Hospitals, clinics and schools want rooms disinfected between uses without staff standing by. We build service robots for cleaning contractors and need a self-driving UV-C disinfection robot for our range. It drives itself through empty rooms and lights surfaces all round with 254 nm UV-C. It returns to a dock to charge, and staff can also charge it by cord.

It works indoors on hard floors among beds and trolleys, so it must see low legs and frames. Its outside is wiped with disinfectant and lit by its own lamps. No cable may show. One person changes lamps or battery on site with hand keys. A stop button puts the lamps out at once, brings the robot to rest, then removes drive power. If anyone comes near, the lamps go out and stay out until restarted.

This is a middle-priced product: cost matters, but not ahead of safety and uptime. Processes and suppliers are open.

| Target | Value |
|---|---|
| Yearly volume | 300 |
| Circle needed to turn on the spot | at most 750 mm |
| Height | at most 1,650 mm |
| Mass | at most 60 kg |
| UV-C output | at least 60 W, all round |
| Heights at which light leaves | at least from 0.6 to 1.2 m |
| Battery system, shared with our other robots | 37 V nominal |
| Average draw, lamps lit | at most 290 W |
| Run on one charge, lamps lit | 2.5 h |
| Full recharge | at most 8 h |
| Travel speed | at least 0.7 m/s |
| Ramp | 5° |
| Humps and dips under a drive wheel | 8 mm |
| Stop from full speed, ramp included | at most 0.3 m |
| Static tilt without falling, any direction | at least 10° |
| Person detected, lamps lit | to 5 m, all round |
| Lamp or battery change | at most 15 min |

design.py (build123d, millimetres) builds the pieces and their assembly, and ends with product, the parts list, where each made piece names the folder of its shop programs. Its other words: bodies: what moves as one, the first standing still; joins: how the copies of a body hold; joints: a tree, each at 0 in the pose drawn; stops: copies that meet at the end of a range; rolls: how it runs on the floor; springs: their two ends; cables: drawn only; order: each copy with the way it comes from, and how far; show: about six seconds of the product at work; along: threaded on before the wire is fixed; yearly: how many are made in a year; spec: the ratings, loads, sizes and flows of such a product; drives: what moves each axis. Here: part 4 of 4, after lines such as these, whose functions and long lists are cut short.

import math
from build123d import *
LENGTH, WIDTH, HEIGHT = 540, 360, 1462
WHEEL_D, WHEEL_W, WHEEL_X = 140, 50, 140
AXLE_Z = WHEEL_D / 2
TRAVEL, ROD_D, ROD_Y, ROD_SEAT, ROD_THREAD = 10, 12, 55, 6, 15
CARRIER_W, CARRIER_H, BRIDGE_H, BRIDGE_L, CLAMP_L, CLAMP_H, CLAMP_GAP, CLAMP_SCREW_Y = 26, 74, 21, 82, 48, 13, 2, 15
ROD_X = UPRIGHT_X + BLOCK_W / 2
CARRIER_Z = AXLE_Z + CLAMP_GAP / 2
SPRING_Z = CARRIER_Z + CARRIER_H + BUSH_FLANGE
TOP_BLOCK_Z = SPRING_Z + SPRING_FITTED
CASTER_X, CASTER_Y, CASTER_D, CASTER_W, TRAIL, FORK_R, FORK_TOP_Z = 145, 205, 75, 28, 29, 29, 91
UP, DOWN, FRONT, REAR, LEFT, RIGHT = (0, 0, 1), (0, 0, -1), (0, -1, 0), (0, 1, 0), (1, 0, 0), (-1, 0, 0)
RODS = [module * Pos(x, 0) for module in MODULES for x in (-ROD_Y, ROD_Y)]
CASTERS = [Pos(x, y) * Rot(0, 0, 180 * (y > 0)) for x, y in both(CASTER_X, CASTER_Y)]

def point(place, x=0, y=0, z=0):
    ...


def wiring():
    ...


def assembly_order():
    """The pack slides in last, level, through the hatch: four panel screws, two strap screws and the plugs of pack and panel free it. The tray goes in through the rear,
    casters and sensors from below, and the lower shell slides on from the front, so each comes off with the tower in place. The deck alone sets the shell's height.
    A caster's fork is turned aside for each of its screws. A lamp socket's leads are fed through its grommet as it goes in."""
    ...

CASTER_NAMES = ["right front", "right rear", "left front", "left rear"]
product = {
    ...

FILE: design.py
    # A suspension goes below 0 only where the floor dips.
    "joints": [
        *[joint for s, side in ((1, "left"), (-1, "right")) for joint in (
            {"name": f"{side} suspension", "type": "slide", "on": "frame", "moves": f"{side} carrier", "at": [s * ROD_X, ROD_Y, CARRIER_Z + CARRIER_H / 2], "axis": list(UP), "range": [-TRAVEL, TRAVEL]},
            {"name": f"{side} wheel", "type": "hinge", "on": f"{side} carrier", "moves": f"{side} wheel", "at": [s * WHEEL_X, 0, AXLE_Z], "axis": list(LEFT)})],
        *[joint for name, place in zip(CASTER_NAMES, CASTERS) for joint in (
            {"name": f"{name} swivel", "type": "hinge", "on": "frame", "moves": f"{name} fork", "at": list(point(place, z=FORK_TOP_Z)), "axis": list(UP)},
            {"name": f"{name} roll", "type": "hinge", "on": f"{name} fork", "moves": f"{name} caster wheel", "at": list(point(place, 0, TRAIL, CASTER_D / 2)), "axis": list(LEFT)})],
    ],
    "stops": [stop for k, side in ((1, "left"), (3, "right")) for stop in (
        {"joint": f"{side} suspension", "at": TRAVEL, "between": [f"Bush-{k}", f"Bump stop-{k}"]},
        {"joint": f"{side} suspension", "at": -TRAVEL, "between": [f"Bush-{k + 4}", f"Droop stop-{k}"]})],
    "springs": [{"copy": f"Spring-{k + 1}", "from": [("left carrier", "right carrier")[k // 2], list(point(place, z=SPRING_Z))], "to": ["frame", list(point(place, z=TOP_BLOCK_Z))]}
                for k, place in enumerate(RODS)],
    "drives": [{"joint": f"{side} wheel", "by": [f"Hub stator-{k}", f"Hub rotor-{k}"], "rated": 4, "peak": 11, "speed": 655, "brake": False} for k, side in ((1, "left"), (2, "right"))],
    "rolls": {"along": list(FRONT), "wheels": [["left wheel", "Tyre-1"], ["right wheel", "Tyre-2"], *[[f"{name} roll", f"Caster wheel-{k + 1}"] for k, name in enumerate(CASTER_NAMES)]]},
    # No two plugs on the power board have the same housing, so no lead can be put in another's place.
    # Battery rail, 37 V (42 V full), 25 A peak: battery -> one keyed plug (J1, behind the service panel; pulled, it leaves the tray dead) -> J9 -> 30 A fuse -> main switch -> J9.
    # Charging, 42 V 3 A: dock contacts (J6) or socket (J7) -> a diode each -> 5 A fuse -> J1, on the battery's side of the main switch. The controller senses both inputs, has the computer shut down, and then cuts the 12 V rail ahead of its converter while the pack charges.
    # Switched rail, 37 V 22 A: J2 -> contactor -> J2. The controller precharges it through 47 ohms before the contactor closes, and measures it to find a welded contact.
    #   Motors: 20 A fuse -> J3 -> two-axis driver (15 A an axis; RS485 and stop input from J13) -> brake relay -> one lead to each hub motor, with its phases, Hall sensors and encoder.
    #   The controller limits the speed in reverse, and on ramps, which the computer reports from the attitude sensor; both limits are to be set by test.
    #   Brake relay (J19): phases U and V of each motor lie on the commons of two changeover contacts, the driver on their open side, and the motor's phase W on their closed side.
    #   Unpowered, it parts each motor from the driver before it shorts it, so it can't short the driver; the robot can be pushed slowly, and only creeps on a ramp. There is no holding brake.
    #   Lamps, 6 A: 10 A fuse -> J4 -> inverter, 220 V 0.9 A -> three twin ballasts -> a pair of wires to each of twelve sockets. The lamp relay feeds the inverter's remote input (J18).
    #   Inverter, foot plate, top plate and hood each have an earth wire to a screw of their own on the upper plate; toothed washers bond the column to both its plates.
    # Stop, category 1 (J8): one contact opens the driver's stop input, and it brakes at rated torque, in 0.4 s and 0.16 m. The other drops lamp relay and run relay at once.
    #   The run relay starts a timer that opens the contactor (J12) at 0.8 s, and lets the brake relay fall at 1.1 s. A reset of the controller takes the same course. The computer stays on.
    # Lamp interlock: three radars look out through the cap, 1356 above the floor and 120 degrees apart. Each sees 140 degrees across and 70 up and down, so their fields join 0.5 m from
    #   the tower's axis and take in beds, trolleys and the floor; nearer than that, the gaps are 0.15 m wide at most. Their contacts lie in series in the lamp relay's coil circuit (J20),
    #   and open on a person, a fault or a loss of supply. They read the wheels' speeds from the bus and discount all that stands still in the room, warm or not, so the lamps stay lit
    #   under way. Before the lamps light, the robot stands and they listen for breathing. After a trip, the controller keeps the lamps off until they are started anew.
    # 12 V rail, 4 A: 5 A fuse -> J5 -> converter -> J5 -> a fuse for each branch: computer 5 A (J21), screen board 2 A (J8), lidar 1 A (J22), radars and fan 1 A (J20, J11).
    #   The computer reads the lidar, and feeds and reads depth camera, top camera, attitude sensor, USB port, antennas and its own fan; the screen board feeds screen and speaker.
    # Board rails, 12 V 0.35 A and 5 V 0.1 A, from its own regulators: coils, buttons (J8), dock board (J14), ultrasonic sensors (J15), serial line (J10).
    # All that the hood carries passes one blind-mate connector, so it lifts off with no lead to undo, and that opens the stop circuit.
    # Leads of several cores are drawn as one cable, and their plugs and ties are left out
    "cables": wiring(),
    "order": assembly_order(),
    "show": [
        {"light": True, "seconds": 0.6},
        {"move": {"roll": 100, "left rear swivel": 180, "right rear swivel": 180}, "seconds": 0.7},
        {"move": {"roll": 600}, "seconds": 1.5},
        {"move": {"left suspension": 8, "right suspension": 8}, "seconds": 0.4},
        {"move": {"left suspension": 0, "right suspension": 0}, "seconds": 0.4},
        {"move": {"roll": 500} | {f"{name} swivel": 180 if "front" in name else 0 for name in CASTER_NAMES}, "seconds": 0.8},
        {"move": {"roll": 0}, "seconds": 1.6},
    ],
    "spec": {"size": [WIDTH, LENGTH, HEIGHT], "grams": 56000, "volts": 37, "watts": 290, "run_hours": 2.5},
}
